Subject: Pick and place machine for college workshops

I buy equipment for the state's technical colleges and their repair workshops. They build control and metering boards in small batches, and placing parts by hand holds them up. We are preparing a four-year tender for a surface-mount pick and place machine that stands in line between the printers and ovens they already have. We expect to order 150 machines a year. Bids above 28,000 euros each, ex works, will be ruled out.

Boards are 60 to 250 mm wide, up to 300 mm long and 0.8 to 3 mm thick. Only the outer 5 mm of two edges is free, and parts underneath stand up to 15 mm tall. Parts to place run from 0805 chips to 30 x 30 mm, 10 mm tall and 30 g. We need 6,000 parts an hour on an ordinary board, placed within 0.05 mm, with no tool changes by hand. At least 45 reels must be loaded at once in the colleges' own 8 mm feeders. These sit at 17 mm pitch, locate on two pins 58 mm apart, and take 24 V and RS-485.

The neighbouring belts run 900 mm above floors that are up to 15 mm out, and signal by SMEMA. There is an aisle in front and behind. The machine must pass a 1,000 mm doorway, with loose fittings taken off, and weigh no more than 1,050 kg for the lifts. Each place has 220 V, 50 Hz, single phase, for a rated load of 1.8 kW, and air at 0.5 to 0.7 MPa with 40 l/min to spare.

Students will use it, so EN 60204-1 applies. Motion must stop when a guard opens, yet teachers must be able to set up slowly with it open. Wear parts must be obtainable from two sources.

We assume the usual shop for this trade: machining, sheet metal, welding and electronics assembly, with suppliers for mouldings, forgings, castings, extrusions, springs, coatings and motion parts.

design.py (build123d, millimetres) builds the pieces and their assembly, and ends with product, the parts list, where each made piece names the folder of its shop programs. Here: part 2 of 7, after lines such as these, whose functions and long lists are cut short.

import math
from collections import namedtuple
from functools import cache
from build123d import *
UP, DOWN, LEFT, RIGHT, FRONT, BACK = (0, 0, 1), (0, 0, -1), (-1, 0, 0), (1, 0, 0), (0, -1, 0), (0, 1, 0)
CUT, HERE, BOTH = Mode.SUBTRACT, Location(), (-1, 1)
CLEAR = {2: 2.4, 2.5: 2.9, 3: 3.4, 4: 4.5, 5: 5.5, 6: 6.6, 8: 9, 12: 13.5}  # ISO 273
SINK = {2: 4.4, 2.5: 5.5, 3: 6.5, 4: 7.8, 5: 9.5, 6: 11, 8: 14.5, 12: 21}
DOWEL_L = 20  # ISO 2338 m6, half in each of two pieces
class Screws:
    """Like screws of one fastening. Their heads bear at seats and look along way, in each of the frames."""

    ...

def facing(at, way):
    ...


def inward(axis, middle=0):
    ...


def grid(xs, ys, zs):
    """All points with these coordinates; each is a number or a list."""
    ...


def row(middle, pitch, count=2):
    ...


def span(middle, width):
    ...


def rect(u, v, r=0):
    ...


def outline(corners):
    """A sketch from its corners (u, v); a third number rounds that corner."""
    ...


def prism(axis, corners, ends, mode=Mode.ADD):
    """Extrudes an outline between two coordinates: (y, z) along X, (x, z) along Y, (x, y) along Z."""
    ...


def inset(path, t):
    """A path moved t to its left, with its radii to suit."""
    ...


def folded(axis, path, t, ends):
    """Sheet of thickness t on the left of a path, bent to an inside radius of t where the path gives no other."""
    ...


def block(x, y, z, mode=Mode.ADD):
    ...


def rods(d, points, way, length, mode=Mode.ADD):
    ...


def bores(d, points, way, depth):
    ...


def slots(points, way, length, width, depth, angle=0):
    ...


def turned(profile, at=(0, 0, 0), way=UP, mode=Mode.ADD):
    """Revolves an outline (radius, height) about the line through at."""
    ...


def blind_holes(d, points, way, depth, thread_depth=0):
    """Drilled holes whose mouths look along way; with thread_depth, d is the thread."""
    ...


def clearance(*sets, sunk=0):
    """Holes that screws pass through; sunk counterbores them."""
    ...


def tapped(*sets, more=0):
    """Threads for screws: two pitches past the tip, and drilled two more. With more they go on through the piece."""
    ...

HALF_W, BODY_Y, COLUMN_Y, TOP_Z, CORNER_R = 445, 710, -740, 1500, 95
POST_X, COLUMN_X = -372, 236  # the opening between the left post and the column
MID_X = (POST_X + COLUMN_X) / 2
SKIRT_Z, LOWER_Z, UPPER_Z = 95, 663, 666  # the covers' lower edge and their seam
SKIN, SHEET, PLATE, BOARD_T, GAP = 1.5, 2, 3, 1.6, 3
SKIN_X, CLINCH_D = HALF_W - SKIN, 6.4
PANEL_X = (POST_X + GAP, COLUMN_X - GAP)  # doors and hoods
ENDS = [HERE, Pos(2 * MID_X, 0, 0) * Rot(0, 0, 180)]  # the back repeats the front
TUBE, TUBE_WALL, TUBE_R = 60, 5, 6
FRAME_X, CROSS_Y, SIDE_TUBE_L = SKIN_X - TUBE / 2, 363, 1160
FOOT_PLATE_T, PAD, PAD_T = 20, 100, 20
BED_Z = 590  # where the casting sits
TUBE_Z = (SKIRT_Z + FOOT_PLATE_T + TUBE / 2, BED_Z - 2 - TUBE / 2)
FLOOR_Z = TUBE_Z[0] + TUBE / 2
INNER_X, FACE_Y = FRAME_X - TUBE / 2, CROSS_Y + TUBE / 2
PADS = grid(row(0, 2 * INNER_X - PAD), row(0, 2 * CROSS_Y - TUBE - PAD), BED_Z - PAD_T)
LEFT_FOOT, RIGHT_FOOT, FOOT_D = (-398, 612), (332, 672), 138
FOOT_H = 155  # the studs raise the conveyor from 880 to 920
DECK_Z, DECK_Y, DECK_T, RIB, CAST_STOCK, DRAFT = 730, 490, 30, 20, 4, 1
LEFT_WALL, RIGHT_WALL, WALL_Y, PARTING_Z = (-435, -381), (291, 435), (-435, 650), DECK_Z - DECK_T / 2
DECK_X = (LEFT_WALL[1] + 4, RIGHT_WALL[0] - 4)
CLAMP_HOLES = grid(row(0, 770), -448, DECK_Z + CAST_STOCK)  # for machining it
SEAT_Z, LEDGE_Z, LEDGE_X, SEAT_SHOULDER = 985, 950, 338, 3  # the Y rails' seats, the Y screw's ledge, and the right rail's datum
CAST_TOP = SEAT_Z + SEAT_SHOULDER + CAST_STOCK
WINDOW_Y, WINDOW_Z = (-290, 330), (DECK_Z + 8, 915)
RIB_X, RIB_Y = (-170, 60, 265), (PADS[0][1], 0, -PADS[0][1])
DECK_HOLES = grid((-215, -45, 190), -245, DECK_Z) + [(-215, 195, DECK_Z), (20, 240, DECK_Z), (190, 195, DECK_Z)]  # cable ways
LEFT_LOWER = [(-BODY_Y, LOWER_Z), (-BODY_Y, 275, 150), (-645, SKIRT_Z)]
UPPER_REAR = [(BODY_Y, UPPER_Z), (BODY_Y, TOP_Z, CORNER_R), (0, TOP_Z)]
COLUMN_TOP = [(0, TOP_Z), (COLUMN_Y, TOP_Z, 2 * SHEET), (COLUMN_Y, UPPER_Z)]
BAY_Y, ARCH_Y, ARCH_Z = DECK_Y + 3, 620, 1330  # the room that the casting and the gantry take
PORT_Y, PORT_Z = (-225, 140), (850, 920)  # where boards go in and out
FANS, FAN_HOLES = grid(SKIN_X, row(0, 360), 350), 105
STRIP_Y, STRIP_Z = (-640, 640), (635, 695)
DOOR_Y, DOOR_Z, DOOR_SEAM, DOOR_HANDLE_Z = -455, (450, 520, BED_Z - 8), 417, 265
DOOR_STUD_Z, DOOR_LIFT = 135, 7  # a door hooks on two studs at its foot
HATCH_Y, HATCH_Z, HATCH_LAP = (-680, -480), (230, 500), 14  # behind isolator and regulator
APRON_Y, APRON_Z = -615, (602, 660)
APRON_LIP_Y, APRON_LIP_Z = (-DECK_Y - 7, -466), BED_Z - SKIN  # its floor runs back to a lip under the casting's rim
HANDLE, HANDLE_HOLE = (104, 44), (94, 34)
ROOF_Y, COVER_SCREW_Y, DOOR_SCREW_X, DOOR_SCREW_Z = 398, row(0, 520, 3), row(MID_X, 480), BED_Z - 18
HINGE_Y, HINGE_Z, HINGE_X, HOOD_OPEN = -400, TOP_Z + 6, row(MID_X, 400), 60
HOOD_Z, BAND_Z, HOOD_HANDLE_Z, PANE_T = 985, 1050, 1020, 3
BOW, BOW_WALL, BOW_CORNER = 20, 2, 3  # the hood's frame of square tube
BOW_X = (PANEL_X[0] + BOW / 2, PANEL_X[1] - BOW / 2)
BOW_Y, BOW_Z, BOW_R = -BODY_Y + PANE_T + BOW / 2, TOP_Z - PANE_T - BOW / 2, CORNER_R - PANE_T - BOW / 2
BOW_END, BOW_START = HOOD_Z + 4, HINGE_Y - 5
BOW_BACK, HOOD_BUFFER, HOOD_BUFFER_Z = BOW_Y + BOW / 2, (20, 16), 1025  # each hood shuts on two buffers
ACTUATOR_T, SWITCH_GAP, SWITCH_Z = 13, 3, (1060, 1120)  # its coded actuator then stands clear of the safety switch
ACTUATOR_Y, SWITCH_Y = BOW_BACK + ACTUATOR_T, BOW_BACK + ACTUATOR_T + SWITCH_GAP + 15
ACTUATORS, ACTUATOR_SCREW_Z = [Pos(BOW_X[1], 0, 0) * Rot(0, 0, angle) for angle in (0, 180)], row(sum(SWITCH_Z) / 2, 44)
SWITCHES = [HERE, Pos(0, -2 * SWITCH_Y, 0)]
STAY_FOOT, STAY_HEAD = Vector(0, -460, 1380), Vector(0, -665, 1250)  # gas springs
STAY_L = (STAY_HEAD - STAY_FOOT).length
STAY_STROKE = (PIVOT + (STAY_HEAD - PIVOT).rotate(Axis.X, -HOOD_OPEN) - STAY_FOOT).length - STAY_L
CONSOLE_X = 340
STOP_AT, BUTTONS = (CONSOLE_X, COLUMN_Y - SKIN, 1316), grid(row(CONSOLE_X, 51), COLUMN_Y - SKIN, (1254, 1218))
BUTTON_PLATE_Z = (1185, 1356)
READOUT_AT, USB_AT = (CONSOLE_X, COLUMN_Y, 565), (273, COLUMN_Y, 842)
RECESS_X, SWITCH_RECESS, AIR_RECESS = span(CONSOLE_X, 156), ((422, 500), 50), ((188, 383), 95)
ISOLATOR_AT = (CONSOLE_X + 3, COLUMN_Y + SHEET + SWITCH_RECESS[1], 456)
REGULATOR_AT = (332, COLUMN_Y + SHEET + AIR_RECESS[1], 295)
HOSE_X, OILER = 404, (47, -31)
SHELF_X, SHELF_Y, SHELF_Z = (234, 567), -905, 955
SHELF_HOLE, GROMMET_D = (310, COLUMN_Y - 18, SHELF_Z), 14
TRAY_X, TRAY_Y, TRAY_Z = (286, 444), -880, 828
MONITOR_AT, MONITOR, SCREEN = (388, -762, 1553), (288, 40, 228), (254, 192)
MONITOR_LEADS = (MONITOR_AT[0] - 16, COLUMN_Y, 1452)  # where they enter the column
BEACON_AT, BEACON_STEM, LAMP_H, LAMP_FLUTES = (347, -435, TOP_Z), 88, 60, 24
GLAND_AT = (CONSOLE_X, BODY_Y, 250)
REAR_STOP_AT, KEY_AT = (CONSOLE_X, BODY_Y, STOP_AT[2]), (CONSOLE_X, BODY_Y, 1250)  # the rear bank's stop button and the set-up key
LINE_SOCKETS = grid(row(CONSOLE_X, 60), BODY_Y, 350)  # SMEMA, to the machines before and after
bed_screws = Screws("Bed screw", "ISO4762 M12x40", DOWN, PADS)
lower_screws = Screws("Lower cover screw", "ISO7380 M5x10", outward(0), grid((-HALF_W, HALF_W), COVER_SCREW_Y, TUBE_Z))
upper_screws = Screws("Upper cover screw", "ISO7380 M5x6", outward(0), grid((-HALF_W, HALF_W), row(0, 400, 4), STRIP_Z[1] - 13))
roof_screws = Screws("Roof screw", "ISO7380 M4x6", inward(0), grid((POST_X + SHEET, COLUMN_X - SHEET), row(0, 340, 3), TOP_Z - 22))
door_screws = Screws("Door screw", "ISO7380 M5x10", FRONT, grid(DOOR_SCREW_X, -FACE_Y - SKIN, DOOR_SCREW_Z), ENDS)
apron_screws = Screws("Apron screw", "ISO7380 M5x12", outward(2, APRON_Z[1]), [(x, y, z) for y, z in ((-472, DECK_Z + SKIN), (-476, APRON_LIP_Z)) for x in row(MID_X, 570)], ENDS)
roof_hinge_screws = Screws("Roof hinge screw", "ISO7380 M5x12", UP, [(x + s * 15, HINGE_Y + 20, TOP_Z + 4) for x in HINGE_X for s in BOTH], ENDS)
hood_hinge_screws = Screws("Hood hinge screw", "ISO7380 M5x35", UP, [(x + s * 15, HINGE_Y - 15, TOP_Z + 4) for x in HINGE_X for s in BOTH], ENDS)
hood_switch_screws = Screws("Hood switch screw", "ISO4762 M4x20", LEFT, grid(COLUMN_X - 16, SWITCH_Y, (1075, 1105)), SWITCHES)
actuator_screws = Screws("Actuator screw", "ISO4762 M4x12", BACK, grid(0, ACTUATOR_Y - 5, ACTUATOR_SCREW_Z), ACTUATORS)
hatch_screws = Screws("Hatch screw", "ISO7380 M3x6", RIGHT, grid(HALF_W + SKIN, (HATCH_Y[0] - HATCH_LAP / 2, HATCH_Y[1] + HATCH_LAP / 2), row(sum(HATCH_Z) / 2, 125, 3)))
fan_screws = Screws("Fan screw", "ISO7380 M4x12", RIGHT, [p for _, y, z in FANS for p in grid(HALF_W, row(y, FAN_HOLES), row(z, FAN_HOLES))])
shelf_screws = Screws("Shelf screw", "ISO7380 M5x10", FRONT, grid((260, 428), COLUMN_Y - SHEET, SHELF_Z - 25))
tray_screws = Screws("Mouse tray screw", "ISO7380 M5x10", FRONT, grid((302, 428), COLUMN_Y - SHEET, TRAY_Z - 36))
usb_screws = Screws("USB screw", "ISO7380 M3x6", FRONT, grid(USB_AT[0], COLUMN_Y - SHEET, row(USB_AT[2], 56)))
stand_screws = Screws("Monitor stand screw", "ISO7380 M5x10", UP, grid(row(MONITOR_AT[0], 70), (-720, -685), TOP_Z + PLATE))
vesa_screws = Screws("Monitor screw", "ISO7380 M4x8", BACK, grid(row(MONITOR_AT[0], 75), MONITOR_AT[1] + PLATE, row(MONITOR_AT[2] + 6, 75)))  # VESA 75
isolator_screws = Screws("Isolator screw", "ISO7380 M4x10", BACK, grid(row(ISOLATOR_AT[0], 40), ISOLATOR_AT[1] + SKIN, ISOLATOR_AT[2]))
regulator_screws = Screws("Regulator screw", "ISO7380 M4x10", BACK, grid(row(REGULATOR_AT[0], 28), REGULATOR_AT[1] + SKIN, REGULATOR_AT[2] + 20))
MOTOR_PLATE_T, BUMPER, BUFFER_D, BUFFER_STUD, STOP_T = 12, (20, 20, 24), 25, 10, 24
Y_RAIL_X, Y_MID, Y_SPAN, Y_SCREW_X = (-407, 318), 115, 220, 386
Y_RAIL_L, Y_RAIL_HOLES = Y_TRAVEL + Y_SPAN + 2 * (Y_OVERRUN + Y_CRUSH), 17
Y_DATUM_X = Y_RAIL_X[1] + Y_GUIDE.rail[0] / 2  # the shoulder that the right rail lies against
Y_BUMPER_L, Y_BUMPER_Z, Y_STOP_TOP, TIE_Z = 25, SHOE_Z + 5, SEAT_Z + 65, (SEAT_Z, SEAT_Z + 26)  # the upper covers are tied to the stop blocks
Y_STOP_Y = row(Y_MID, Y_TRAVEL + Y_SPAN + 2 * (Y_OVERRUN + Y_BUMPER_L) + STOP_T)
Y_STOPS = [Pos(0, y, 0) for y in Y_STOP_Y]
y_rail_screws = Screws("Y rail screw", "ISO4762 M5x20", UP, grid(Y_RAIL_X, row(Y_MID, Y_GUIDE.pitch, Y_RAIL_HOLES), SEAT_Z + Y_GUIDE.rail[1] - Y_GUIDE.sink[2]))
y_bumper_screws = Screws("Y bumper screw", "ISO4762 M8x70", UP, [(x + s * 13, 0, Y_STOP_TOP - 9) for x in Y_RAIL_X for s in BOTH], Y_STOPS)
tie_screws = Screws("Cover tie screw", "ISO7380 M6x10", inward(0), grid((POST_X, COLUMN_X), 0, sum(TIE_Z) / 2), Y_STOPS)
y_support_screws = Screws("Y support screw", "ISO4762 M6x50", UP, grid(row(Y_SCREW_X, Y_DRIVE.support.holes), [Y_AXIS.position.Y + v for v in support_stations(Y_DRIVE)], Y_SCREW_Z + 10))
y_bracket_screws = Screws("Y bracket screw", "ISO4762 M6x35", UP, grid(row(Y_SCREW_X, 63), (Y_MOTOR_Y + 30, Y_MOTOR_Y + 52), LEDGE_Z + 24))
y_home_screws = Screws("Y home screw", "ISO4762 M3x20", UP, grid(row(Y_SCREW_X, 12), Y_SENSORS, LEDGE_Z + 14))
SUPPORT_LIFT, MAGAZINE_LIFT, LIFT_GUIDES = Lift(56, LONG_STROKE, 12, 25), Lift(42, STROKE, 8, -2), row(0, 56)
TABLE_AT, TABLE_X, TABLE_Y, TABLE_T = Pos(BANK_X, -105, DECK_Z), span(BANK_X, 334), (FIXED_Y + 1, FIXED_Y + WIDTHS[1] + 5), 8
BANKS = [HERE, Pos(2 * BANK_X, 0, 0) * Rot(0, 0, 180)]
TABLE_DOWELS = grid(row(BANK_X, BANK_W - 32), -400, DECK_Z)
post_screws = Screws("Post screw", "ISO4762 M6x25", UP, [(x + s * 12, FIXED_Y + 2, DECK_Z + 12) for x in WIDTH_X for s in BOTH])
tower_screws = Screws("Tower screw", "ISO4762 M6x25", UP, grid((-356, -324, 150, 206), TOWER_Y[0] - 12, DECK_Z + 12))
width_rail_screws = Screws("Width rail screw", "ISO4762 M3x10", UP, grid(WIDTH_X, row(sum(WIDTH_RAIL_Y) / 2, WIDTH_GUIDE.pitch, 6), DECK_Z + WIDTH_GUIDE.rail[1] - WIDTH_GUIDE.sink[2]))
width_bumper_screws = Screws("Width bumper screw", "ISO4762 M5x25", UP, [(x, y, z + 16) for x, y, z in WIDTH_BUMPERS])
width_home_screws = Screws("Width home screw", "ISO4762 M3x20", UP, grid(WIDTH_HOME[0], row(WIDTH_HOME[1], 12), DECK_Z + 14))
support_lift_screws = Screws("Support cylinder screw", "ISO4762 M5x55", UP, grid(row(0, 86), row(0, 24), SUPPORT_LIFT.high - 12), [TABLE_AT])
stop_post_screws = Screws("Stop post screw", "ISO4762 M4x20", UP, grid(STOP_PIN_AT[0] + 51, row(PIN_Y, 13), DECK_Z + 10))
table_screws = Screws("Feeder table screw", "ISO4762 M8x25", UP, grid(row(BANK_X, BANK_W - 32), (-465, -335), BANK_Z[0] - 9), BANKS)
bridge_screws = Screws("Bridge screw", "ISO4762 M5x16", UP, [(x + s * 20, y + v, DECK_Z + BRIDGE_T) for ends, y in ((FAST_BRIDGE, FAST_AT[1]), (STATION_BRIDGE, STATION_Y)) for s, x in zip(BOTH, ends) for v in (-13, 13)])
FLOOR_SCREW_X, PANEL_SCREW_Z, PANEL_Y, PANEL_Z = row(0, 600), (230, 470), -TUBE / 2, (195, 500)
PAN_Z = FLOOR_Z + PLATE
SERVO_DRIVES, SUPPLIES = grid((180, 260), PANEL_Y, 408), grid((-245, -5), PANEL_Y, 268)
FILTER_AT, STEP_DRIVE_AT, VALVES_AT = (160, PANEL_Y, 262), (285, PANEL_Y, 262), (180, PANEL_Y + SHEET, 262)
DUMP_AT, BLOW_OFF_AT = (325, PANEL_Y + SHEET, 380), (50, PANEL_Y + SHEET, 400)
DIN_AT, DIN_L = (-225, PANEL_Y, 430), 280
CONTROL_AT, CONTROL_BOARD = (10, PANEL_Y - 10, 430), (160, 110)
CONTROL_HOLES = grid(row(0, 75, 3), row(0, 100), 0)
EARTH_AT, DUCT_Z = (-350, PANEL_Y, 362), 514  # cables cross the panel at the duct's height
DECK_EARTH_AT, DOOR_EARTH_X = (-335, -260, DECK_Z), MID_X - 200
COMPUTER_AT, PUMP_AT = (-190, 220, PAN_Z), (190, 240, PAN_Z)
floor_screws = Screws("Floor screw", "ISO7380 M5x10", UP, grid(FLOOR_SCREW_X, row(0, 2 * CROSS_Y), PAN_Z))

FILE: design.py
panel_screws = Screws("Panel screw", "ISO7380 M5x10", inward(0), grid(row(0, 2 * (INNER_X - SHEET)), 0, PANEL_SCREW_Z))
unit_screws = Screws("Unit screw", "ISO7380 M4x6", FRONT, [(x, y - SHEET, z + s * 80) for x, y, z in SERVO_DRIVES for s in BOTH] + [(x + s * 112, y - SHEET, z) for x, y, z in SUPPLIES for s in BOTH]
                     + [(x, y - SHEET, z + s * reach) for (x, y, z), reach in ((FILTER_AT, 44), (STEP_DRIVE_AT, 44)) for s in BOTH] + grid(row(DIN_AT[0], DIN_L - 20), PANEL_Y - 1, DIN_AT[2]))
valves_screws = Screws("Valve bank screw", "ISO7380 M4x6", BACK, grid(row(VALVES_AT[0], 110), VALVES_AT[1] + 4, VALVES_AT[2]))
air_unit_screws = Screws("Air unit screw", "ISO7380 M4x6", BACK, [(x, y + SHEET, z + s * 37) for x, y, z in (DUMP_AT, BLOW_OFF_AT) for s in BOTH])
control_screws = Screws("Control board screw", "ISO7380 M3x6", FRONT, [(CONTROL_AT[0] + u, CONTROL_AT[1] - BOARD_T, CONTROL_AT[2] + v) for u, v, _ in CONTROL_HOLES])
earth_screws = Screws("Earth screw", "ISO4762 M5x8", FRONT, [(EARTH_AT[0], PANEL_Y - 1.4, EARTH_AT[2])])
deck_earth_screws = Screws("Deck earth screw", "ISO4762 M5x10", UP, [(*DECK_EARTH_AT[:2], DECK_Z + 1.4)])
computer_screws = Screws("Computer screw", "ISO7380 M4x6", UP, grid(row(COMPUTER_AT[0], 316), row(COMPUTER_AT[1], 160), PAN_Z + SHEET))
pump_screws = Screws("Pump screw", "ISO7380 M5x8", DOWN, grid(row(PUMP_AT[0], 200), row(PUMP_AT[1], 90), FLOOR_Z))

DECK_SCREWS = (post_screws, tower_screws, width_rail_screws, width_bumper_screws, width_home_screws, stop_post_screws, bridge_screws, deck_earth_screws)
SUPPORT_SCREWS = (y_rail_screws, y_support_screws, y_bracket_screws, y_home_screws)

# ---------------------------------------------------------------- frame


def tube_section(side=TUBE, wall=TUBE_WALL, radius=TUBE_R):
    with BuildSketch() as section:
        RectangleRounded(side, side, radius)
        RectangleRounded(side - 2 * wall, side - 2 * wall, radius - wall, mode=CUT)
    return section.sketch


def make_side_tube():
    with BuildPart() as tube:
        extrude(Plane.XZ * tube_section(), SIDE_TUBE_L / 2, both=True)
        bores(lower_screws.d, grid(TUBE / 2, COVER_SCREW_Y, 0), LEFT, TUBE_WALL)
    return tube.part


def make_top_tube():
    with BuildPart() as tube:
        extrude(Plane.YZ * tube_section(), INNER_X, both=True)
        bores(door_screws.d, grid(DOOR_SCREW_X, -TUBE / 2, DOOR_SCREW_Z - TUBE_Z[1]), BACK, TUBE)
    return tube.part


def make_floor_tube():
    with BuildPart() as tube:
        extrude(Plane.YZ * tube_section(), INNER_X, both=True)
        bores(floor_screws.d, grid(FLOOR_SCREW_X, 0, TUBE / 2), DOWN, TUBE_WALL)
        bores(4, grid(DOOR_SCREW_X, -TUBE / 2, DOOR_STUD_Z - TUBE_Z[0]), BACK, TUBE)
    return tube.part


def make_leg(for_panel=False):
    with BuildPart() as leg:
        extrude(tube_section(), TUBE_Z[1] - TUBE_Z[0] - TUBE)
        if for_panel:
            bores(panel_screws.d, grid(-TUBE / 2, 0, [z - FLOOR_Z for z in PANEL_SCREW_Z]), RIGHT, TUBE_WALL)
    return leg.part


def make_panel_leg():
    return make_leg(True)


def make_pad():
    with BuildPart() as pad:
        prism("Z", rect(span(0, PAD), span(0, PAD), 5), (0, PAD_T))
        bores(CLEAR[bed_screws.d], [(0, 0, 0)], UP, PAD_T)
    return pad.part


def make_left_foot_plate():
    """The thread for the foot is at the origin."""
    with BuildPart() as plate:
        prism("Z", rect((2 - SKIN_X - LEFT_FOOT[0], POST_X - 4 - LEFT_FOOT[0]), (-28, 140), 5), span(0, FOOT_PLATE_T))
        bores(20, [(0, 0, -FOOT_PLATE_T / 2)], UP, FOOT_PLATE_T)
    return plate.part


def make_right_foot_plate():
    edge = SKIN_X - 2 - RIGHT_FOOT[0]
    with BuildPart() as plate:
        prism("Z", [(-33, -33, 10), (38, -33, 10), (edge, 40, 10), (edge, 220, 5), (edge - 66, 220, 5), (-33, 30, 10)], span(0, FOOT_PLATE_T))
        bores(20, [(0, 0, -FOOT_PLATE_T / 2)], UP, FOOT_PLATE_T)
    return plate.part


def make_foot():
    with BuildPart() as foot:
        turned([(0, 0), (FOOT_D / 2, 0, 2), (FOOT_D / 2, 10, 4), (24, 26), (16, 34), (10, 36), (10, FOOT_H), (0, FOOT_H)])
    return foot.part


# ---------------------------------------------------------------- main casting


def drafted(x, y, z, r, mode=Mode.ADD, draft=DRAFT):
    """A block that narrows from z[0] toward each of the other heights."""
    leans = [(h, abs(h - z[0]) * math.tan(math.radians(draft))) for h in sorted(z)]
    loft([Pos(0, 0, h) * outline(rect((x[0] + d, x[1] - d), (y[0] + d, y[1] - d), r - d)) for h, d in leans], ruled=True, mode=mode)


def casting_body():
    """Platform and Y supports as the mould forms them, ribbed from below."""
    foot, xs, ys = BED_Z - CAST_STOCK, (LEFT_WALL[0] + 20, *RIB_X, RIGHT_WALL[1] - 15), (15 - DECK_Y, *RIB_Y, DECK_Y - 15)
    with BuildPart() as pockets:
        for x0, x1 in zip(xs, xs[1:]):
            for y0, y1 in zip(ys, ys[1:]):
                drafted((x0 + RIB / 2, x1 - RIB / 2), (y0 + RIB / 2, y1 - RIB / 2), (foot, DECK_Z - DECK_T), 25, draft=2)
        drafted((RIGHT_WALL[0] + 25, RIGHT_WALL[1] - 25), (DECK_Y, WALL_Y[1] - 25), (foot, DECK_Z - DECK_T), 25, draft=2)
        fillet(pockets.edges().group_by(Axis.Z)[-1], 8)
        with Locations(*[(x, y, foot) for x, y, _ in PADS]):
            Cone(28, 32, DECK_Z - DECK_T - foot, align=(Align.CENTER, Align.CENTER, Align.MIN), mode=CUT)
    with BuildPart() as body:
        drafted((LEFT_WALL[0] + 1, RIGHT_WALL[1] - 1), (-DECK_Y, DECK_Y), (PARTING_Z, foot, DECK_Z + CAST_STOCK), 15)
        for wall in (LEFT_WALL, RIGHT_WALL):
            drafted(wall, WALL_Y, (PARTING_Z, foot, CAST_TOP), 13)
        fillet([body.edges().sort_by_distance((x, 0, DECK_Z + CAST_STOCK))[0] for x in DECK_X], 3)
        prism("Y", [(LEDGE_X + CAST_STOCK + 1, LEDGE_Z + CAST_STOCK, 2), (HALF_W, LEDGE_Z + CAST_STOCK), (HALF_W, TOP_Z), (LEDGE_X - 14, TOP_Z)], (-BODY_Y, BODY_Y), CUT)
        add(pockets.part, mode=CUT)
    return body.part


def casting_windows():
    """What the cores keep free: a window for the conveyor in each support, and two bays in the right one."""
    with BuildPart() as rooms:
        for wall in (LEFT_WALL, RIGHT_WALL):
            prism("X", rect(WINDOW_Y, WINDOW_Z, 20), (wall[0] - 10, wall[1] + 10))
        for bay in ((WALL_Y[0] + 30, WINDOW_Y[0] - 25), (WINDOW_Y[1] + 25, WALL_Y[1] - 30)):
            prism("X", rect(bay, WINDOW_Z, 20), (RIGHT_WALL[0] + 35, RIGHT_WALL[1] + 10))
    return rooms.part


def make_casting():
    with BuildPart() as casting:
        add(casting_body())
        add(casting_windows(), mode=CUT)
        whole = (-BODY_Y, BODY_Y)
        block(whole, whole, (0, BED_Z), CUT)
        block(whole, whole, (SEAT_Z + SEAT_SHOULDER, TOP_Z), CUT)
        (y0, y1), x = span(Y_MID, Y_RAIL_L), Y_DATUM_X
        prism("Z", [(-HALF_W, -BODY_Y), (HALF_W, -BODY_Y), (HALF_W, y0), (x, y0), (x, y1), (HALF_W, y1), (HALF_W, BODY_Y), (-HALF_W, BODY_Y)], (SEAT_Z, TOP_Z), CUT)
        block((LEDGE_X + CAST_STOCK + 3, HALF_W), whole, (LEDGE_Z, LEDGE_Z + CAST_STOCK), CUT)
        block(DECK_X, whole, (DECK_Z, DECK_Z + CAST_STOCK), CUT)
        bores(25, DECK_HOLES, DOWN, DECK_T)
        bores(9, CLAMP_HOLES, DOWN, DECK_T + CAST_STOCK)
        tapped(bed_screws, *DECK_SCREWS, *SUPPORT_SCREWS)
        with Locations(*ENDS):
            tapped(apron_screws)
        with Locations(*BANKS):
            tapped(table_screws)
            blind_holes(10, TABLE_DOWELS, UP, DOWEL_L / 2 + 2)
        with Locations(TABLE_AT):
            tapped(support_lift_screws)
            bores(SUPPORT_LIFT.guide + 2, grid(LIFT_GUIDES, 0, 0), DOWN, DECK_T)
        with Locations(*Y_STOPS):
            tapped(y_bumper_screws)
    return casting.part


# ---------------------------------------------------------------- covers


def mirrored(path):
    return [(-c[0], *c[1:]) for c in path[::-1]]


def within(path):
    """The edge of a plate that fits inside a rim."""
    return inset(path, SHEET)


def vents(x, ys, z, rows):
    slots([(x, y, height) for y in ys for height in row(z, 16, rows)], RIGHT, 110, 6, SKIN)


def make_left_lower_skin():
    with BuildPart() as skin:
        prism("X", within(LEFT_LOWER) + mirrored(within(LEFT_LOWER)), (-HALF_W, -SKIN_X))
        vents(-HALF_W, row(0, 360), 350, 8)
        clearance(lower_screws)
    return skin.part


def make_right_lower_skin():
    with BuildPart() as skin:
        prism("X", rect((COLUMN_Y + SHEET, BODY_Y - SHEET), (SKIRT_Z, LOWER_Z)), (SKIN_X, HALF_W))
        for _, y, z in FANS:  # grilles
            for height in row(0, 10, 11):
                slots([(SKIN_X, y, z + height)], RIGHT, 2 * round(math.sqrt(57 ** 2 - height ** 2)), 6, SKIN)
        prism("X", rect(HATCH_Y, HATCH_Z, 10), (SKIN_X, HALF_W), CUT)
        clearance(lower_screws, fan_screws)
        tapped(hatch_screws)
    return skin.part


def make_hatch():
    with BuildPart() as hatch:
        prism("X", rect(*[(low - HATCH_LAP, high + HATCH_LAP) for low, high in (HATCH_Y, HATCH_Z)], 10), (HALF_W, HALF_W + SKIN))
        clearance(hatch_screws)
    return hatch.part


def make_post_foot():
    """The lower part of the left post; it slopes back toward the floor."""
    with BuildPart() as rim:
        folded("X", LEFT_LOWER, SHEET, span(0, POST_X + HALF_W))
    return rim.part


def cheek(edge):
    """The inner wall of a post below the seam, notched for the casting."""
    return [*edge, (-FACE_Y - GAP, edge[-1][1]), (-FACE_Y - GAP, BED_Z - 4), (-BAY_Y, BED_Z - 4, 5), (-BAY_Y, LOWER_Z)]


def make_post_cheek():
    with BuildPart() as plate:
        prism("X", cheek(within(LEFT_LOWER)), span(0, SHEET))
    return plate.part


def make_column_cheek(y=COLUMN_Y):
    with BuildPart() as plate:
        prism("X", cheek([(y + SHEET, LOWER_Z), (y + SHEET, SKIRT_Z)]), span(0, SHEET))
    return plate.part


def make_rear_cheek():
    return make_column_cheek(-BODY_Y)


def make_column_foot():
    with BuildPart() as front:
        thick = (COLUMN_Y, COLUMN_Y + SHEET)
        prism("Y", rect((COLUMN_X, HALF_W), (SKIRT_Z, LOWER_Z)), thick)
        for heights, _ in (SWITCH_RECESS, AIR_RECESS):
            prism("Y", rect(RECESS_X, heights, 1), thick, CUT)
        prism("Y", rect(span(READOUT_AT[0], 31), span(READOUT_AT[2], 31)), thick, CUT)
    return front.part


def make_rear_foot():
    with BuildPart() as rear:
        prism("Y", rect((COLUMN_X, HALF_W), (SKIRT_Z, LOWER_Z)), (BODY_Y - SHEET, BODY_Y))
        bores(22.4, [GLAND_AT, *LINE_SOCKETS], FRONT, SHEET)
    return rear.part


def recess(heights, depth):
    """A pan behind the column's face."""
    y0, y1, (x0, x1), (z0, z1) = COLUMN_Y + SHEET, COLUMN_Y + SHEET + depth + SKIN, RECESS_X, heights
    folded("Z", [(x1 + SKIN, y0), (x1 + SKIN, y1), (x0 - SKIN, y1), (x0 - SKIN, y0)], SKIN, (z0 + SKIN + 0.5, z1 - SKIN - 0.5))
    folded("X", [(y0, z0 - SKIN), (y1, z0 - SKIN), (y1, z1 + SKIN), (y0, z1 + SKIN)], SKIN, (x0 + SKIN + 0.5, x1 - SKIN - 0.5))


def make_switch_recess():
    with BuildPart() as pan:
        recess(*SWITCH_RECESS)
        bores(31, [ISOLATOR_AT], BACK, SKIN)
        clearance(isolator_screws)
    return pan.part


def make_air_recess():
    (low, high), _ = AIR_RECESS
    with BuildPart() as pan:
        recess(*AIR_RECESS)
        clearance(regulator_screws)
        bores(GROMMET_D, [(HOSE_X, REGULATOR_AT[1] - 30, high)], UP, SKIN)
        bores(44, [(REGULATOR_AT[0] - 22, REGULATOR_AT[1] - 55, low)], DOWN, SKIN)
    return pan.part


def make_seam_strip():
    """Welded behind a lower skin; the upper cover is screwed to it."""
    with BuildPart() as strip:
        prism("X", rect(STRIP_Y, STRIP_Z, 3), (SKIN_X - PLATE, SKIN_X))
        tapped(upper_screws)
    return strip.part


def left_edge():
    return within(UPPER_REAR)[:2] + mirrored(within(UPPER_REAR)[:2])


def right_edge():
    return within(UPPER_REAR)[:2] + within(COLUMN_TOP)[1:]


def upper_skin(edge, x):
    prism("X", edge, (x, x + SKIN))
    prism("X", rect(PORT_Y, PORT_Z, 20), (x, x + SKIN), CUT)
    vents(x, row(0, 380, 3), 1340, 8)
    clearance(upper_screws)


def make_left_upper_skin():
    with BuildPart() as skin:
        upper_skin(left_edge(), -HALF_W)
    return skin.part


def make_right_upper_skin():
    with BuildPart() as skin:
        upper_skin(right_edge(), SKIN_X)
    return skin.part


def arch(edge, x):
    """The inner wall of an upper cover; the gantry runs through it. Its front tab and its rear leg are screwed to the Y stop blocks."""
    (low, high), tip = TIE_Z, Y_STOP_Y[0] + STOP_T / 2
    tab = [(-BAY_Y, low + 1, 5), (tip, low + 1, 3), (tip, high, 3), (tip - 35, high, 20), (-BAY_Y, high + 34, 10)]
    room = [(-BAY_Y, UPPER_Z), *tab, (-BAY_Y, ARCH_Z, 30), (ARCH_Y, ARCH_Z, 30), (ARCH_Y, DECK_Z + 5, 10), (BAY_Y, DECK_Z + 5, 5), (BAY_Y, UPPER_Z)]
    prism("X", edge + room, (x, x + SHEET))
    bores(CLINCH_D, [(x, s * y, z) for s in BOTH for y, z in ((STAY_FOOT.Y, STAY_FOOT.Z), (BOW_BACK + HOOD_BUFFER[0] / 2, HOOD_BUFFER_Z))], RIGHT, SHEET)
    tapped(roof_screws)
    with Locations(*Y_STOPS):
        clearance(tie_screws)


def make_left_arch():
    with BuildPart() as plate:
        arch(left_edge(), POST_X - SHEET)
    return plate.part


def make_right_arch():
    with BuildPart() as plate:
        arch(right_edge(), COLUMN_X)
        with Locations(*SWITCHES):
            tapped(hood_switch_screws)
    return plate.part


def make_post_rim():
    with BuildPart() as rim:
        folded("X", UPPER_REAR, SHEET, span(0, POST_X + HALF_W))
    return rim.part


def make_rear_rim():
    with BuildPart() as rim:
        folded("X", UPPER_REAR, SHEET, (COLUMN_X, HALF_W))
        bores(22.4, [REAR_STOP_AT, KEY_AT], FRONT, SHEET)
    return rim.part


def control_holes():
    bores(22.4, [STOP_AT], BACK, SKIN + SHEET)
    bores(19.4, BUTTONS, BACK, SKIN + SHEET)


def make_column_front():
    with BuildPart() as front:
        folded("X", COLUMN_TOP, SHEET, (COLUMN_X, HALF_W))
        control_holes()
        bores(22.4, [BEACON_AT], DOWN, SHEET)
        prism("Y", rect(span(USB_AT[0], 19), span(USB_AT[2], 45), 2), (COLUMN_Y, COLUMN_Y + SHEET), CUT)
        slots([MONITOR_LEADS], BACK, 50, 18, SHEET)
        for screws, way in ((shelf_screws, BACK), (tray_screws, BACK), (stand_screws, DOWN)):
            bores(CLINCH_D, [place.position for place in screws.places], way, 10)
        tapped(usb_screws)
    return front.part


def make_roof():
    drop = TOP_Z - 35
    with BuildPart() as roof:
        folded("Y", [(COLUMN_X, drop), (COLUMN_X, TOP_Z), (POST_X, TOP_Z), (POST_X, drop)], SHEET, span(0, 2 * ROOF_Y - 10))
        folded("X", [(ROOF_Y, drop), (ROOF_Y, TOP_Z), (-ROOF_Y, TOP_Z), (-ROOF_Y, drop)], SHEET, (POST_X + 5, COLUMN_X - 5))
        clearance(roof_screws)
        bores(CLINCH_D, [(end * place).position for end in ENDS for place in roof_hinge_screws.places], DOWN, 10)
    return roof.part


def handle_hole(y, z):
    prism("Y", rect(span(MID_X, HANDLE_HOLE[0]), span(z, HANDLE_HOLE[1]), 2), (y, y + SKIN), CUT)


def make_door():
    """Its upturned foot has two keyholes, which drop onto the studs in the floor tube."""
    with BuildPart() as door:
        folded("X", [(DOOR_Y + 20, DOOR_SEAM), (DOOR_Y, DOOR_SEAM), (DOOR_Y, SKIRT_Z + GAP), (-FACE_Y, SKIRT_Z + GAP), (-FACE_Y, DOOR_STUD_Z + 10)], SKIN, PANEL_X)
        handle_hole(DOOR_Y, DOOR_HANDLE_Z)
        bores(10, grid(DOOR_SCREW_X, -FACE_Y, DOOR_STUD_Z - DOOR_LIFT), FRONT, SKIN)
        slots(grid(DOOR_SCREW_X, -FACE_Y, DOOR_STUD_Z - 2), FRONT, 9.4, 5.4, SKIN, 90)
    return door.part


def make_door_head():
    """Welded to the door, flange on flange."""
    knee, neck, top = DOOR_Z
    with BuildPart() as head:
        folded("X", [(-FACE_Y - SKIN, top), (-FACE_Y - SKIN, neck), (DOOR_Y, knee), (DOOR_Y, DOOR_SEAM), (DOOR_Y + 20, DOOR_SEAM)], SKIN, PANEL_X)
        clearance(door_screws)
    return head.part


def make_apron():
    low, knee = APRON_Z
    path = [(-458, DECK_Z + SKIN), (-DECK_Y - 7, DECK_Z + SKIN), (APRON_Y, knee), (APRON_Y, low), *[(y, APRON_LIP_Z) for y in APRON_LIP_Y]]
    slope = Plane((MID_X, *path[1]), x_dir=RIGHT, z_dir=Vector(0, *path[1]) - Vector(0, *path[2]))
    with BuildPart() as apron:
        folded("X", path, SKIN, (POST_X + 1, COLUMN_X - 1))
        with BuildSketch(slope.offset(-3)):
            Rectangle(540, 60)
        extrude(amount=50, mode=CUT)  # for the feeder table
        clearance(apron_screws)
    return apron.part


def make_handle():
    """A pocket handle; its flange lies on y = 0, and a barb at each end springs out behind the sheet."""
    half = HANDLE_HOLE[0] / 2
    with BuildPart() as handle:
        prism("Y", rect(span(0, HANDLE[0]), span(0, HANDLE[1]), 6), (-2.5, 0))
        prism("Y", rect(span(0, 2 * half - 0.4), span(0, HANDLE_HOLE[1] - 0.4), 3), (0, 20))
        for s in BOTH:
            prism("Z", [(s * (half - 1), SKIN + 0.05), (s * (half + 0.5), SKIN + 0.05), (s * (half - 1), 12)], span(0, 10))
        prism("Y", rect(span(0, 2 * half - 4), span(0, HANDLE_HOLE[1] - 4), 2), (-2.5, 18), CUT)
    return handle.part


# ---------------------------------------------------------------- hood


def make_hood_bow():
    with BuildPart() as bow:
        with BuildLine(Plane.YZ) as path:
            FilletPolyline((BOW_START, BOW_Z), (BOW_Y, BOW_Z), (BOW_Y, BOW_END), radius=BOW_R)
        sweep(Pos(0, BOW_START, BOW_Z) * (Plane.XZ * tube_section(BOW, BOW_WALL, BOW_CORNER)), path.line)
        bores(actuator_screws.d, grid(0, BOW_BACK, ACTUATOR_SCREW_Z), FRONT, BOW_WALL)
    return bow.part


def make_hood_bar():
    with BuildPart() as bar:
        extrude(Pos(BOW_X[0] + BOW / 2, BOW_START - BOW / 2, BOW_Z) * (Plane.YZ * tube_section(BOW, BOW_WALL, BOW_CORNER)), BOW_X[1] - BOW_X[0] - BOW)
        clearance(hood_hinge_screws)
    return bar.part


def make_hood_rail():
    face = BOW_Y - BOW / 2 - SKIN
    with BuildPart() as rail:
        folded("X", [(face, BAND_Z), (face, HOOD_Z), (face + 20, HOOD_Z)], SKIN, PANEL_X)
        handle_hole(face, HOOD_HANDLE_Z)
    return rail.part


def make_hood_lug():
    with BuildPart() as lug:
        prism("X", [(BOW_Y + BOW / 2 - STAY_HEAD.Y, -20), (13, -10, 8), (13, 10, 8), (BOW_Y + BOW / 2 - STAY_HEAD.Y, 20)], span(0, PLATE))
        bores(5, [(-PLATE / 2, 0, 0)], RIGHT, PLATE)
    return lug.part

def make_hood_pane():
    with BuildPart() as pane:
        folded("X", [(HINGE_Y - 3, TOP_Z), (-BODY_Y, TOP_Z, CORNER_R), (-BODY_Y, BAND_Z + 0.5)], PANE_T, PANEL_X)
        clearance(hood_hinge_screws)
    return pane.part


def make_roof_leaf():
    """A butt hinge about X: the half with the pin."""
    with BuildPart() as leaf:
        block(span(0, 50), (15, 29), (-6, -2))
        for x in (-25, 12):
            block((x, x + 13), (0, 15), (-6, -2))
            rods(12, [(x, 0, 0)], RIGHT, 13)
        rods(6, [(-12, 0, 0)], RIGHT, 24)
        bores(CLEAR[5], grid(row(0, 30), 20, -6), UP, 4)
    return leaf.part


def make_hood_leaf():
    with BuildPart() as leaf:
        block(span(0, 50), (-25, -7), (-6, -2))
        block(span(0, 23.8), (-7, 0), (-6, -2))
        rods(12, [(-11.9, 0, 0)], RIGHT, 23.8)
        with Locations(Rot(HOOD_OPEN, 0, 0)):
            block(span(0, 23.8), (0, 14), (-6, 0))  # the nose that meets the roof
        bores(6.1, [(-12, 0, 0)], RIGHT, 24)
        bores(CLEAR[5], grid(row(0, 30), -15, -6), UP, 4)
    return leaf.part


def eye(z, way):
    """Its hub is longer on the side where it is screwed on."""
    rods(13, [(-3 * way[0], 0, z)], way, 11.9)
    bores(6.1, [(-3 * way[0], 0, z)], way, 11.9)


def make_stay_tube():
    """A gas spring along Z, from its foot's eye; drawn pushed in."""
    with BuildPart() as tube:
        turned([(0, 5), (2.5, 5), (2.5, 12), (7.5, 14), (7.5, STAY_STROKE + 50), (3.05, STAY_STROKE + 50), (3.05, STAY_STROKE + 36), (6, STAY_STROKE + 36), (6, 20), (0, 20)])
        eye(0, LEFT)
    return tube.part


def make_stay_rod():
    with BuildPart() as rod:
        turned([(0, 26), (5.95, 26), (5.95, 36), (3, 36), (3, STAY_L - 10), (2.5, STAY_L - 10), (2.5, STAY_L - 5), (0, STAY_L - 5)])
        eye(STAY_L, RIGHT)
    return rod.part


def make_stay_stud():
    """A shoulder screw M5; the eye runs under its head."""
    with BuildPart() as stud:
        turned([(0, -7), (2.5, -7), (2.5, 0), (3, 0), (3, 12.1), (5, 12.1), (5, 14.5), (0, 14.5)])
    return stud.part


def make_hood_switch():
    with BuildPart() as switch:
        prism("X", rect(span(SWITCH_Y, 30), SWITCH_Z, 2), (COLUMN_X - 16, COLUMN_X))
        clearance(hood_switch_screws)
    return switch.part


def make_actuator():
    with BuildPart() as actuator:
        prism("Y", rect(span(0, 18), SWITCH_Z, 2), (BOW_BACK, ACTUATOR_Y))
        clearance(actuator_screws, sunk=5)
    return actuator.part


def make_hood_buffer():
    """Its screw bears on z = 0."""
    d, long = HOOD_BUFFER
    with BuildPart() as buffer:
        turned([(CLEAR[5] / 2, -10), (d / 2, -10), (d / 2, long - 10, 2), (SINK[5] / 2, long - 10), (SINK[5] / 2, 0), (CLEAR[5] / 2, 0)])
    return buffer.part


# ---------------------------------------------------------------- the operator's side


def make_button_plate():
    with BuildPart() as plate:
        prism("Y", rect(span(CONSOLE_X, 108), BUTTON_PLATE_Z, 7), (COLUMN_Y - SKIN, COLUMN_Y))
        control_holes()
    return plate.part


def make_shelf():
    with BuildPart() as shelf:
        folded("X", [(SHELF_Y, SHELF_Z + 32), (SHELF_Y, SHELF_Z), (COLUMN_Y - 1, SHELF_Z), (COLUMN_Y - 1, SHELF_Z + 32)], SHEET, SHELF_X)
        bores(GROMMET_D, [SHELF_HOLE], UP, SHEET)  # the keyboard's lead
    return shelf.part


def gusseted(x, z, reach):
    """A plate on the column's face with a tapering wing at each end."""
    folded("Z", [(x[1], reach), (x[1], COLUMN_Y), (x[0], COLUMN_Y), (x[0], reach)], SHEET, z)
    prism("X", [(COLUMN_Y - 18, z[0]), (reach, z[0]), (reach, z[1] - 8)], x, CUT)


def make_shelf_bracket():
    with BuildPart() as bracket:
        gusseted((245, 443), (SHELF_Z - 48, SHELF_Z), COLUMN_Y - 130)
        clearance(shelf_screws)
    return bracket.part


def make_tray_bracket():
    with BuildPart() as bracket:
        gusseted((TRAY_X[0] + 1, TRAY_X[1] - 1), (TRAY_Z - 56, TRAY_Z - SHEET), COLUMN_Y - 100)
        clearance(tray_screws)
    return bracket.part


def make_mouse_tray():
    with BuildPart() as tray:
        folded("X", [(COLUMN_Y - 1, TRAY_Z), (TRAY_Y, TRAY_Z), (TRAY_Y, TRAY_Z - 14)], SHEET, TRAY_X)
    return tray.part


def make_monitor_stand():
    with BuildPart() as stand:
        folded("X", [(MONITOR_AT[1], MONITOR_AT[2] + 57), (MONITOR_AT[1], TOP_Z), (-670, TOP_Z)], PLATE, span(MONITOR_AT[0], 100))
        clearance(stand_screws, vesa_screws)
    return stand.part


def make_monitor():
    """Its back lies on y = 0."""
    wide, deep, high = MONITOR
    with BuildPart() as case:
        prism("Y", rect(span(0, wide), span(0, high), 3), (-deep, -deep + 16))
        prism("Y", rect(span(0, wide - 30), span(0, high - 30), 8), (-deep + 16, 0))
        prism("Y", rect(*[span(0, v + 3) for v in SCREEN]), (-deep, -deep + 4), CUT)
        bores(4, grid(row(0, 75), 0, row(6, 75)), FRONT, 8)
    return case.part


def make_screen():
    with BuildPart() as screen:
        prism("Y", rect(*[span(0, v) for v in SCREEN]), (2 - MONITOR[1], 4 - MONITOR[1]))
    return screen.part


def make_monitor_plug():
    with BuildPart() as plug:
        prism("Z", rect(span(MONITOR_LEADS[0] - MONITOR_AT[0], 44), (-20, -6), 2), (-MONITOR[2] / 2 - 8, 15 - MONITOR[2] / 2))
    return plug.part


def make_beacon_base():
    with BuildPart() as base:
        turned([(5, -14), (11, -14), (11, 0), (24, 0), (24, 6), (11, 14), (11, BEACON_STEM - 45), (20, BEACON_STEM - 35), (20, BEACON_STEM), (5, BEACON_STEM)])
    return base.part


def make_beacon_lamp():
    with BuildPart() as lamp:
        rods(40, [(0, 0, 0)], UP, LAMP_H)
        with BuildSketch(Plane.XY.offset(3)):
            with PolarLocations(21, LAMP_FLUTES):
                Circle(1.8)
        extrude(amount=LAMP_H - 6, mode=CUT)
    return lamp.part


def make_beacon_cap():
    with BuildPart() as cap:
        turned([(0, 0), (20, 0), (20, 13, 4), (0, 13)])
    return cap.part


def make_stop_body():
    """Panel fittings stand on z = 0, the panel's face."""
    with BuildPart() as body:
        turned([(0, -50), (10, -50), (10, -16), (11, -16), (11, 0), (30, 0), (30, 1.5), (14, 1.5), (14, 12), (0, 12)])
    return body.part


def make_stop_head():
    with BuildPart() as head:
        turned([(0, 12), (11, 12), (11, 19), (20, 20), (20, 29, 4), (0, 32)])
    return head.part


def make_key_switch():
    with BuildPart() as switch:
        turned([(0, -45), (10, -45), (10, -16), (11, -16), (11, 0), (14.5, 0), (14.5, 8), (11, 14), (0, 14)])
        block(span(0, 2), span(0, 9), (4, 14), CUT)
    return switch.part


def make_line_socket():
    with BuildPart() as socket:
        turned([(0, -20), (10, -20), (10, -12), (11, -12), (11, 0), (15, 0), (15, 3), (12, 3), (12, 14), (10, 14), (10, 4), (0, 4)])
    return socket.part


def make_button_body():
    with BuildPart() as body:
        turned([(0, -34), (8.5, -34), (8.5, -14), (9.5, -14), (9.5, 0), (12, 0), (11, 2.5), (0, 2.5)])
    return body.part


def make_button_cap():
    with BuildPart() as cap:
        turned([(0, 2.5), (10, 2.5), (10, 6, 1.5), (0, 6)])
    return cap.part


def make_readout():
    with BuildPart() as case:
        prism("Z", rect(span(0, 36), span(0, 36), 2), (0, 6))
        block(span(0, 30.6), span(0, 30.6), (-28, 0))
        for s in BOTH:
            prism("Y", [(s * 14, -SHEET - 0.05), (s * 16, -SHEET - 0.05), (s * 14, -14)], span(0, 8))
        block(span(0, 30.6 - 3), span(0, 30.6 - 3), (-26, -1), CUT)
        block(span(0, 26), (-6, 12), (5, 6), CUT)
        rods(5, grid(row(0, 9, 3), -12, 6), UP, 1)
    return case.part


def make_readout_window():
    with BuildPart() as window:
        block(span(0, 26), (-6, 12), (5, 6))
    return window.part


def make_usb_panel():
    with BuildPart() as panel:
        prism("Z", rect(span(0, 25), span(0, 64), 2), (0, SHEET))
        prism("Z", rect(span(0, 18), span(0, 44), 2), (-22, 0))
        for y in row(0, 15, 3):
            block(span(0, 12.5), span(y, 5.1), (-8, SHEET), CUT)  # USB type A
        bores(CLEAR[3], grid(0, row(0, 56), 0), UP, SHEET)
    return panel.part


def make_usb_plug():
    with BuildPart() as plug:
        block(span(0, 12.5), span(0, 5.1), (-8, SHEET))
        prism("Z", rect(span(0, 16), span(0, 8), 2), (SHEET, 24))
    return plug.part


def make_isolator():
    """A collar stands round the knob, with a lug for a padlock."""
    with BuildPart() as switch:
        prism("Z", rect(span(0, 52), span(0, 52), 5), (0, 12))
        rods(51, [(0, 0, 12)], UP, 7)
        prism("Z", [(-12, -20), (0, -37, 5), (12, -20)], (15, 19))
        bores(47, [(0, 0, 12)], UP, 7)
        bores(4.5, [(0, -28.5, 15)], UP, 4)
        rods(30, [(0, 0, 0)], DOWN, 50)
        bores(4, grid(row(0, 40), 0, 0), UP, 10.5)
    return switch.part


def make_isolator_knob():
    with BuildPart() as knob:
        turned([(0, 12), (23, 12), (22, 22, 2), (0, 22)])
        prism("Z", rect(span(0, 42), span(0, 10), 4), (22, 36))
    return knob.part


def make_regulator():
    """Filter regulator with a lubricator beside it; the slotted bracket lies on y = 0."""
    with BuildPart() as unit:
        block(span(0, 44), (-12, 0), (8, 34))
        prism("Y", rect((-22, 34), (30, 60), 5), (-2, 0))
        slots(grid((-10, 22), 0, 52), FRONT, 14, 6, 2)
        slots([(26, 0, 40)], FRONT, 10, 6, 2, 90)
        prism("Z", rect(span(0, 44), (-52, -10), 5), (-14, 32))
        turned([(0, 32), (17, 32), (17, 40), (14, 42), (14, 80, 3), (0, 80)], (0, -31, 0))
        with BuildSketch(Plane.XY.offset(48)):
            with Locations((0, -31)), PolarLocations(15, 12):
                Circle(1.8)
        extrude(amount=32, mode=CUT)
        rods(20, [(22, -31, 10)], RIGHT, 8)
        prism("Z", rect((30, 64), (-47, -15), 3), (-6, 34))
        rods(8, [(OILER[0] - 9, -22, 34)], UP, 6)
        rods(42, [(3, -52, -2)], FRONT, 20)
        bores(37, [(3, -72, -2)], BACK, 2)
        bores(4, grid(row(0, 28), 0, 20), FRONT, 11)
    return unit.part


def make_gauge_face():
    with BuildPart() as face:
        rods(37, [(3, -70, -2)], FRONT, 1)
        with BuildSketch(Plane(facing((3, -71, -2), FRONT))):
            with PolarLocations(15, 11, -45, 270, endpoint=True):
                Rectangle(4, 0.8)
        extrude(amount=-0.3, mode=CUT)
    return face.part


def make_gauge_hand():
    with BuildPart() as hand:
        with BuildSketch(Plane(facing((3, -71, -2), FRONT)).rotated((0, -40, 0))):
            Polygon((-9, -1.2), (13, -0.4), (13, 0.4), (-9, 1.2), align=None)
            Circle(2.2)
        extrude(amount=0.5)
    return hand.part


def make_filter_bowl():
    with BuildPart() as bowl:
        turned([(0, -84), (3, -84), (3, -76), (6, -76), (6, -68), (16, -62, 4), (17, -14), (15, -14), (14, -60), (0, -62)], (0, -31, 0))
    return bowl.part


def make_oil_bowl():
    with BuildPart() as bowl:
        turned([(0, -64), (15, -62, 6), (16, -6), (14, -6), (13, -60, 4), (0, -62)], (*OILER, 0))
    return bowl.part


def make_sight_dome():
    with BuildPart() as dome:
        turned([(0, 34), (7, 34), (6, 50, 4), (0, 50)], (OILER[0] + 3, OILER[1] - 4, 0))
    return dome.part


def make_air_coupling():
    """An elbow with a quick coupling for 8 mm tube, which looks out of the recess."""
    corner = (-52, -31, 0)
    with BuildPart() as coupling:
        turned([(0, 0), (8, 0), (8, 10), (6, 10), (6, 30), (0, 30)], (-22, -31, 0), LEFT)
        turned([(0, -8), (8, -8, 2), (8, 10), (6, 10), (6, 16), (9, 16), (9, 34), (0, 34)], corner, FRONT)
        bores(5, [corner], RIGHT, 30)
        turned([(0, -2.5), (2.5, -2.5), (2.5, 18), (4, 18), (4, 34), (0, 34)], corner, FRONT, CUT)
    return coupling.part


def make_air_elbow():
    with BuildPart() as elbow:
        rods(12, [(64, -30, 14)], RIGHT, HOSE_X - REGULATOR_AT[0] - 64)
        rods(14, [(HOSE_X - REGULATOR_AT[0], -30, 6)], UP, 30)
    return elbow.part


def make_keyboard():
    with BuildPart() as keyboard:
        prism("X", [(0, 0), (128, 0), (128, 42, 3), (0, 33, 3)], span(0, 322))
        with Locations(Pos(0, 64, 37.5) * Rot(math.degrees(math.atan(9 / 128)), 0, 0)):
            with GridLocations(19, 19, 16, 6):
                Box(15, 15, 10)
    return keyboard.part


def make_mouse():
    with BuildPart() as mouse:
        prism("Z", rect(span(0, 62), span(0, 104), 26), (0, 34))
        fillet(mouse.edges().group_by(Axis.Z)[-1], 20)
    return mouse.part


def make_mouse_pad():
    with BuildPart() as pad:
        prism("Z", rect(span(0, 162), span(0, 132), 12), (0, 4))
    return pad.part


# ---------------------------------------------------------------- bought guides, screws and motors


def rail_section(guide, play=0):
    wide, high = guide.rail
    half = [(wide / 2, -1 if play else 0), (wide / 2, 0.3 * high), (0.39 * wide, 0.42 * high), (0.39 * wide, 0.62 * high), (wide / 2, 0.74 * high), (wide / 2, high)]
    return inset(half + mirrored(half), -play)


def make_rail(guide, length, holes):
    """Along X, standing on z = 0."""
    with BuildPart() as rail:
        prism("X", rail_section(guide), span(0, length))
        places = grid(row(0, guide.pitch, holes), 0, guide.rail[1])
        bores(guide.sink[0] if guide.sink else 2.5, places, DOWN, guide.rail[1])
        if guide.sink:
            bores(guide.sink[1], places, DOWN, guide.sink[2])
    return rail.part


def make_block(guide):
    wide, long, high = guide.block
    with BuildPart() as carriage:
        block(span(0, 0.68 * long), span(0, wide), (guide.under, high))
        block(span(0, long), span(0, wide - 0.6), (guide.under, high - 0.4))  # end caps with their wipers
        prism("X", rail_section(guide, 0.03), span(0, long), CUT)
        bores(guide.thread[0], grid(set(row(0, guide.holes[1])), row(0, guide.holes[0]), high), DOWN, guide.thread[1])
    return carriage.part


def make_ball_screw(drive):
    end, r, j, s = drive.length + drive.support.far, drive.d / 2, drive.journal / 2, drive.stub / 2
    lock = -drive.support.long - 11
    with BuildPart() as screw:
        turned([(0, -drive.coupling[1] - 16), (s, -drive.coupling[1] - 16), (s, lock), (j, lock), (j, 0), (r, 0), (r, drive.length), (j, drive.length), (j, end), (0, end)])
    return screw.part


def make_ball_nut(drive):
    """The flange bears on z = 0."""
    nut = drive.nut
    with BuildPart() as body:
        rods(nut.flange, [(0, 0, 0)], DOWN, 10)
        block(span(0, nut.flange), span(0, nut.flats), (-10, 0), Mode.INTERSECT)
        rods(nut.d - 0.02, [(0, 0, 0)], UP, nut.long - 10)
        bores(drive.d + 0.06, [(0, 0, -10)], UP, nut.long)
        with PolarLocations(nut.circle / 2, 4, 45):
            Hole(CLEAR[nut.bolt] / 2, 10)
    return body.part


def make_support(drive, fixed):
    """The housing of a support unit with its outer rings; the far one lets its ring float."""
    unit = drive.support
    long, half, r = unit.long if fixed else unit.far, unit.wide / 2, drive.journal / 2 + 4
    top = [(half, -unit.centre), (half, 10), (half - 15, 10), (half - 15, unit.high - unit.centre, 2)]
    with BuildPart() as housing:
        prism("Z", top + mirrored(top), (-long, 0))
        bores(2 * r + 0.06, [(0, 0, 0)], DOWN, long)
        bores(2 * r + 6.06, [(0, 0, -4.97 if fixed else -4)], DOWN, long - (9.94 if fixed else 8))
        bores(CLEAR[unit.bolt], grid(row(0, unit.holes), 10, [-v for v in unit.stations] if fixed else -long / 2), FRONT, unit.centre + 10)
    return housing.part


def make_support_ring(drive, fixed):
    """The inner rings; those of the fixed unit come with their lock nut."""
    long, j = drive.support.long if fixed else drive.support.far, drive.journal / 2
    lock = [(j + 4, -long - 1), (j + 6, -long - 1), (j + 6, -long - 10), (j, -long - 10)] if fixed else [(j + 4, -long), (j, -long)]
    with BuildPart() as rings:
        turned([(j, 0), (j + 4, 0), (j + 4, -5), (j + 7, -5), (j + 7, 5 - long), (j + 4, 5 - long), *lock])
    return rings.part


def make_coupling(drive):
    d, start, end = drive.coupling
    middle = -(start + end) / 2
    with BuildPart() as coupling:
        turned([(drive.stub / 2, -start), (d / 2, -start), (d / 2, middle + 3), (d / 2 - 3, middle + 3), (d / 2 - 3, middle - 3), (d / 2, middle - 3), (d / 2, -end),
                (drive.motor.shaft / 2, -end), (drive.motor.shaft / 2, middle), (drive.stub / 2, middle)])
        for hub in ((-start, middle + 4), (middle - 4, -end)):
            block(span(0, 1.2), (0, d), hub, CUT)  # the clamp hubs' slits
    return coupling.part


def octagon(side, corner):
    half = [(side / 2 - corner, -side / 2), (side / 2, corner - side / 2), (side / 2, side / 2 - corner), (side / 2 - corner, side / 2)]
    return half + mirrored(half)


def rotor_room(shaft, side, long, through=0):
    """A motor's face lies on z = 0 and its case below: the room for shaft and rotor, between the two bearings."""
    turned([(0, 5), (shaft / 2 + 0.03, 5), (shaft / 2 + 0.03, -5.97), (side * 0.3 + 0.3, -5.97), (side * 0.3 + 0.3, -0.6 * long - 0.03),
            (shaft / 2 + 0.03, -0.6 * long - 0.03), (shaft / 2 + 0.03, -0.7 * long - 1 - through), (0, -0.7 * long - 1 - through)], mode=CUT)


def rotor(shaft, side, long, reach, through=0):
    turned([(0, reach), (shaft / 2, reach), (shaft / 2, -6), (side * 0.3, -6), (side * 0.3, -0.6 * long), (shaft / 2, -0.6 * long), (shaft / 2, -0.7 * long - through), (0, -0.7 * long - through)])


def make_servo(drive):
    motor = drive.motor
    with BuildPart() as case:
        prism("Z", rect(span(0, motor.side), span(0, motor.side), 4), (-8, 0))
        prism("Z", octagon(motor.side, motor.side * 0.35), (28 - motor.long, -8))
        rods(motor.side * 0.88, [(0, 0, -motor.long)], UP, 28)  # the encoder
        rods(motor.pilot - 0.02, [(0, 0, 0)], UP, 3)
        for z in (-45, 14 - motor.long):
            block(span(0, 20), (motor.side * 0.4, motor.side / 2 + 12), span(z, 22))  # power and encoder plugs
        with PolarLocations(motor.circle / 2, 4, 45):
            Hole(CLEAR[drive.nut.bolt] / 2, 8)
        rotor_room(motor.shaft, motor.side, motor.long)
    return case.part


def make_servo_rotor(drive):
    with BuildPart() as part:
        rotor(drive.motor.shaft, drive.motor.side, drive.motor.long, drive.motor.reach)
    return part.part


def make_stepper(side, long, pilot, holes, thread, depth):
    with BuildPart() as case:
        prism("Z", octagon(side, side * 0.09), (-long, 0))
        rods(pilot - 0.04, [(0, 0, 0)], UP, 2)
        block(span(0, 12), span(0, 6), (-long - 5, -long))  # its plug
        bores(thread, grid(row(0, holes), row(0, holes), 0), DOWN, depth)
        rotor_room(5, side, long)
    return case.part


def make_stepper_rotor(side, long, reach):
    with BuildPart() as part:
        rotor(5, side, long, reach)
        block((-3, 3), (2, 3), (4, reach), CUT)  # the flat
    return part.part


def make_bumper():
    long, wide, high = BUMPER
    with BuildPart() as bumper:
        prism("Z", rect(span(0, long), span(0, wide), 3), (0, high))
        bores(CLEAR[5], [(0, 0, 0)], UP, high)
        bores(SINK[5], [(0, 0, 16)], UP, high)
    return bumper.part


def make_buffer(length):
    """Urethane bonded to a steel plate with a stud."""
    with BuildPart() as buffer:
        turned([(0, -BUFFER_STUD), (3, -BUFFER_STUD), (3, 0), (BUFFER_D / 2, 0), (BUFFER_D / 2, length, 2), (0, length)])
    return buffer.part


def make_sensor(length=20):
    """A photoelectric sensor, screwed down on z = 0; it looks toward +Y."""
    with BuildPart() as sensor:
        prism("Z", rect(span(0, 20), span(0, length), 2), (0, 14))
        rods(5, [(0, length / 2, 10)], BACK, 1)
        bores(CLEAR[3], grid(row(0, 12), 0, 0), UP, 14)
    return sensor.part
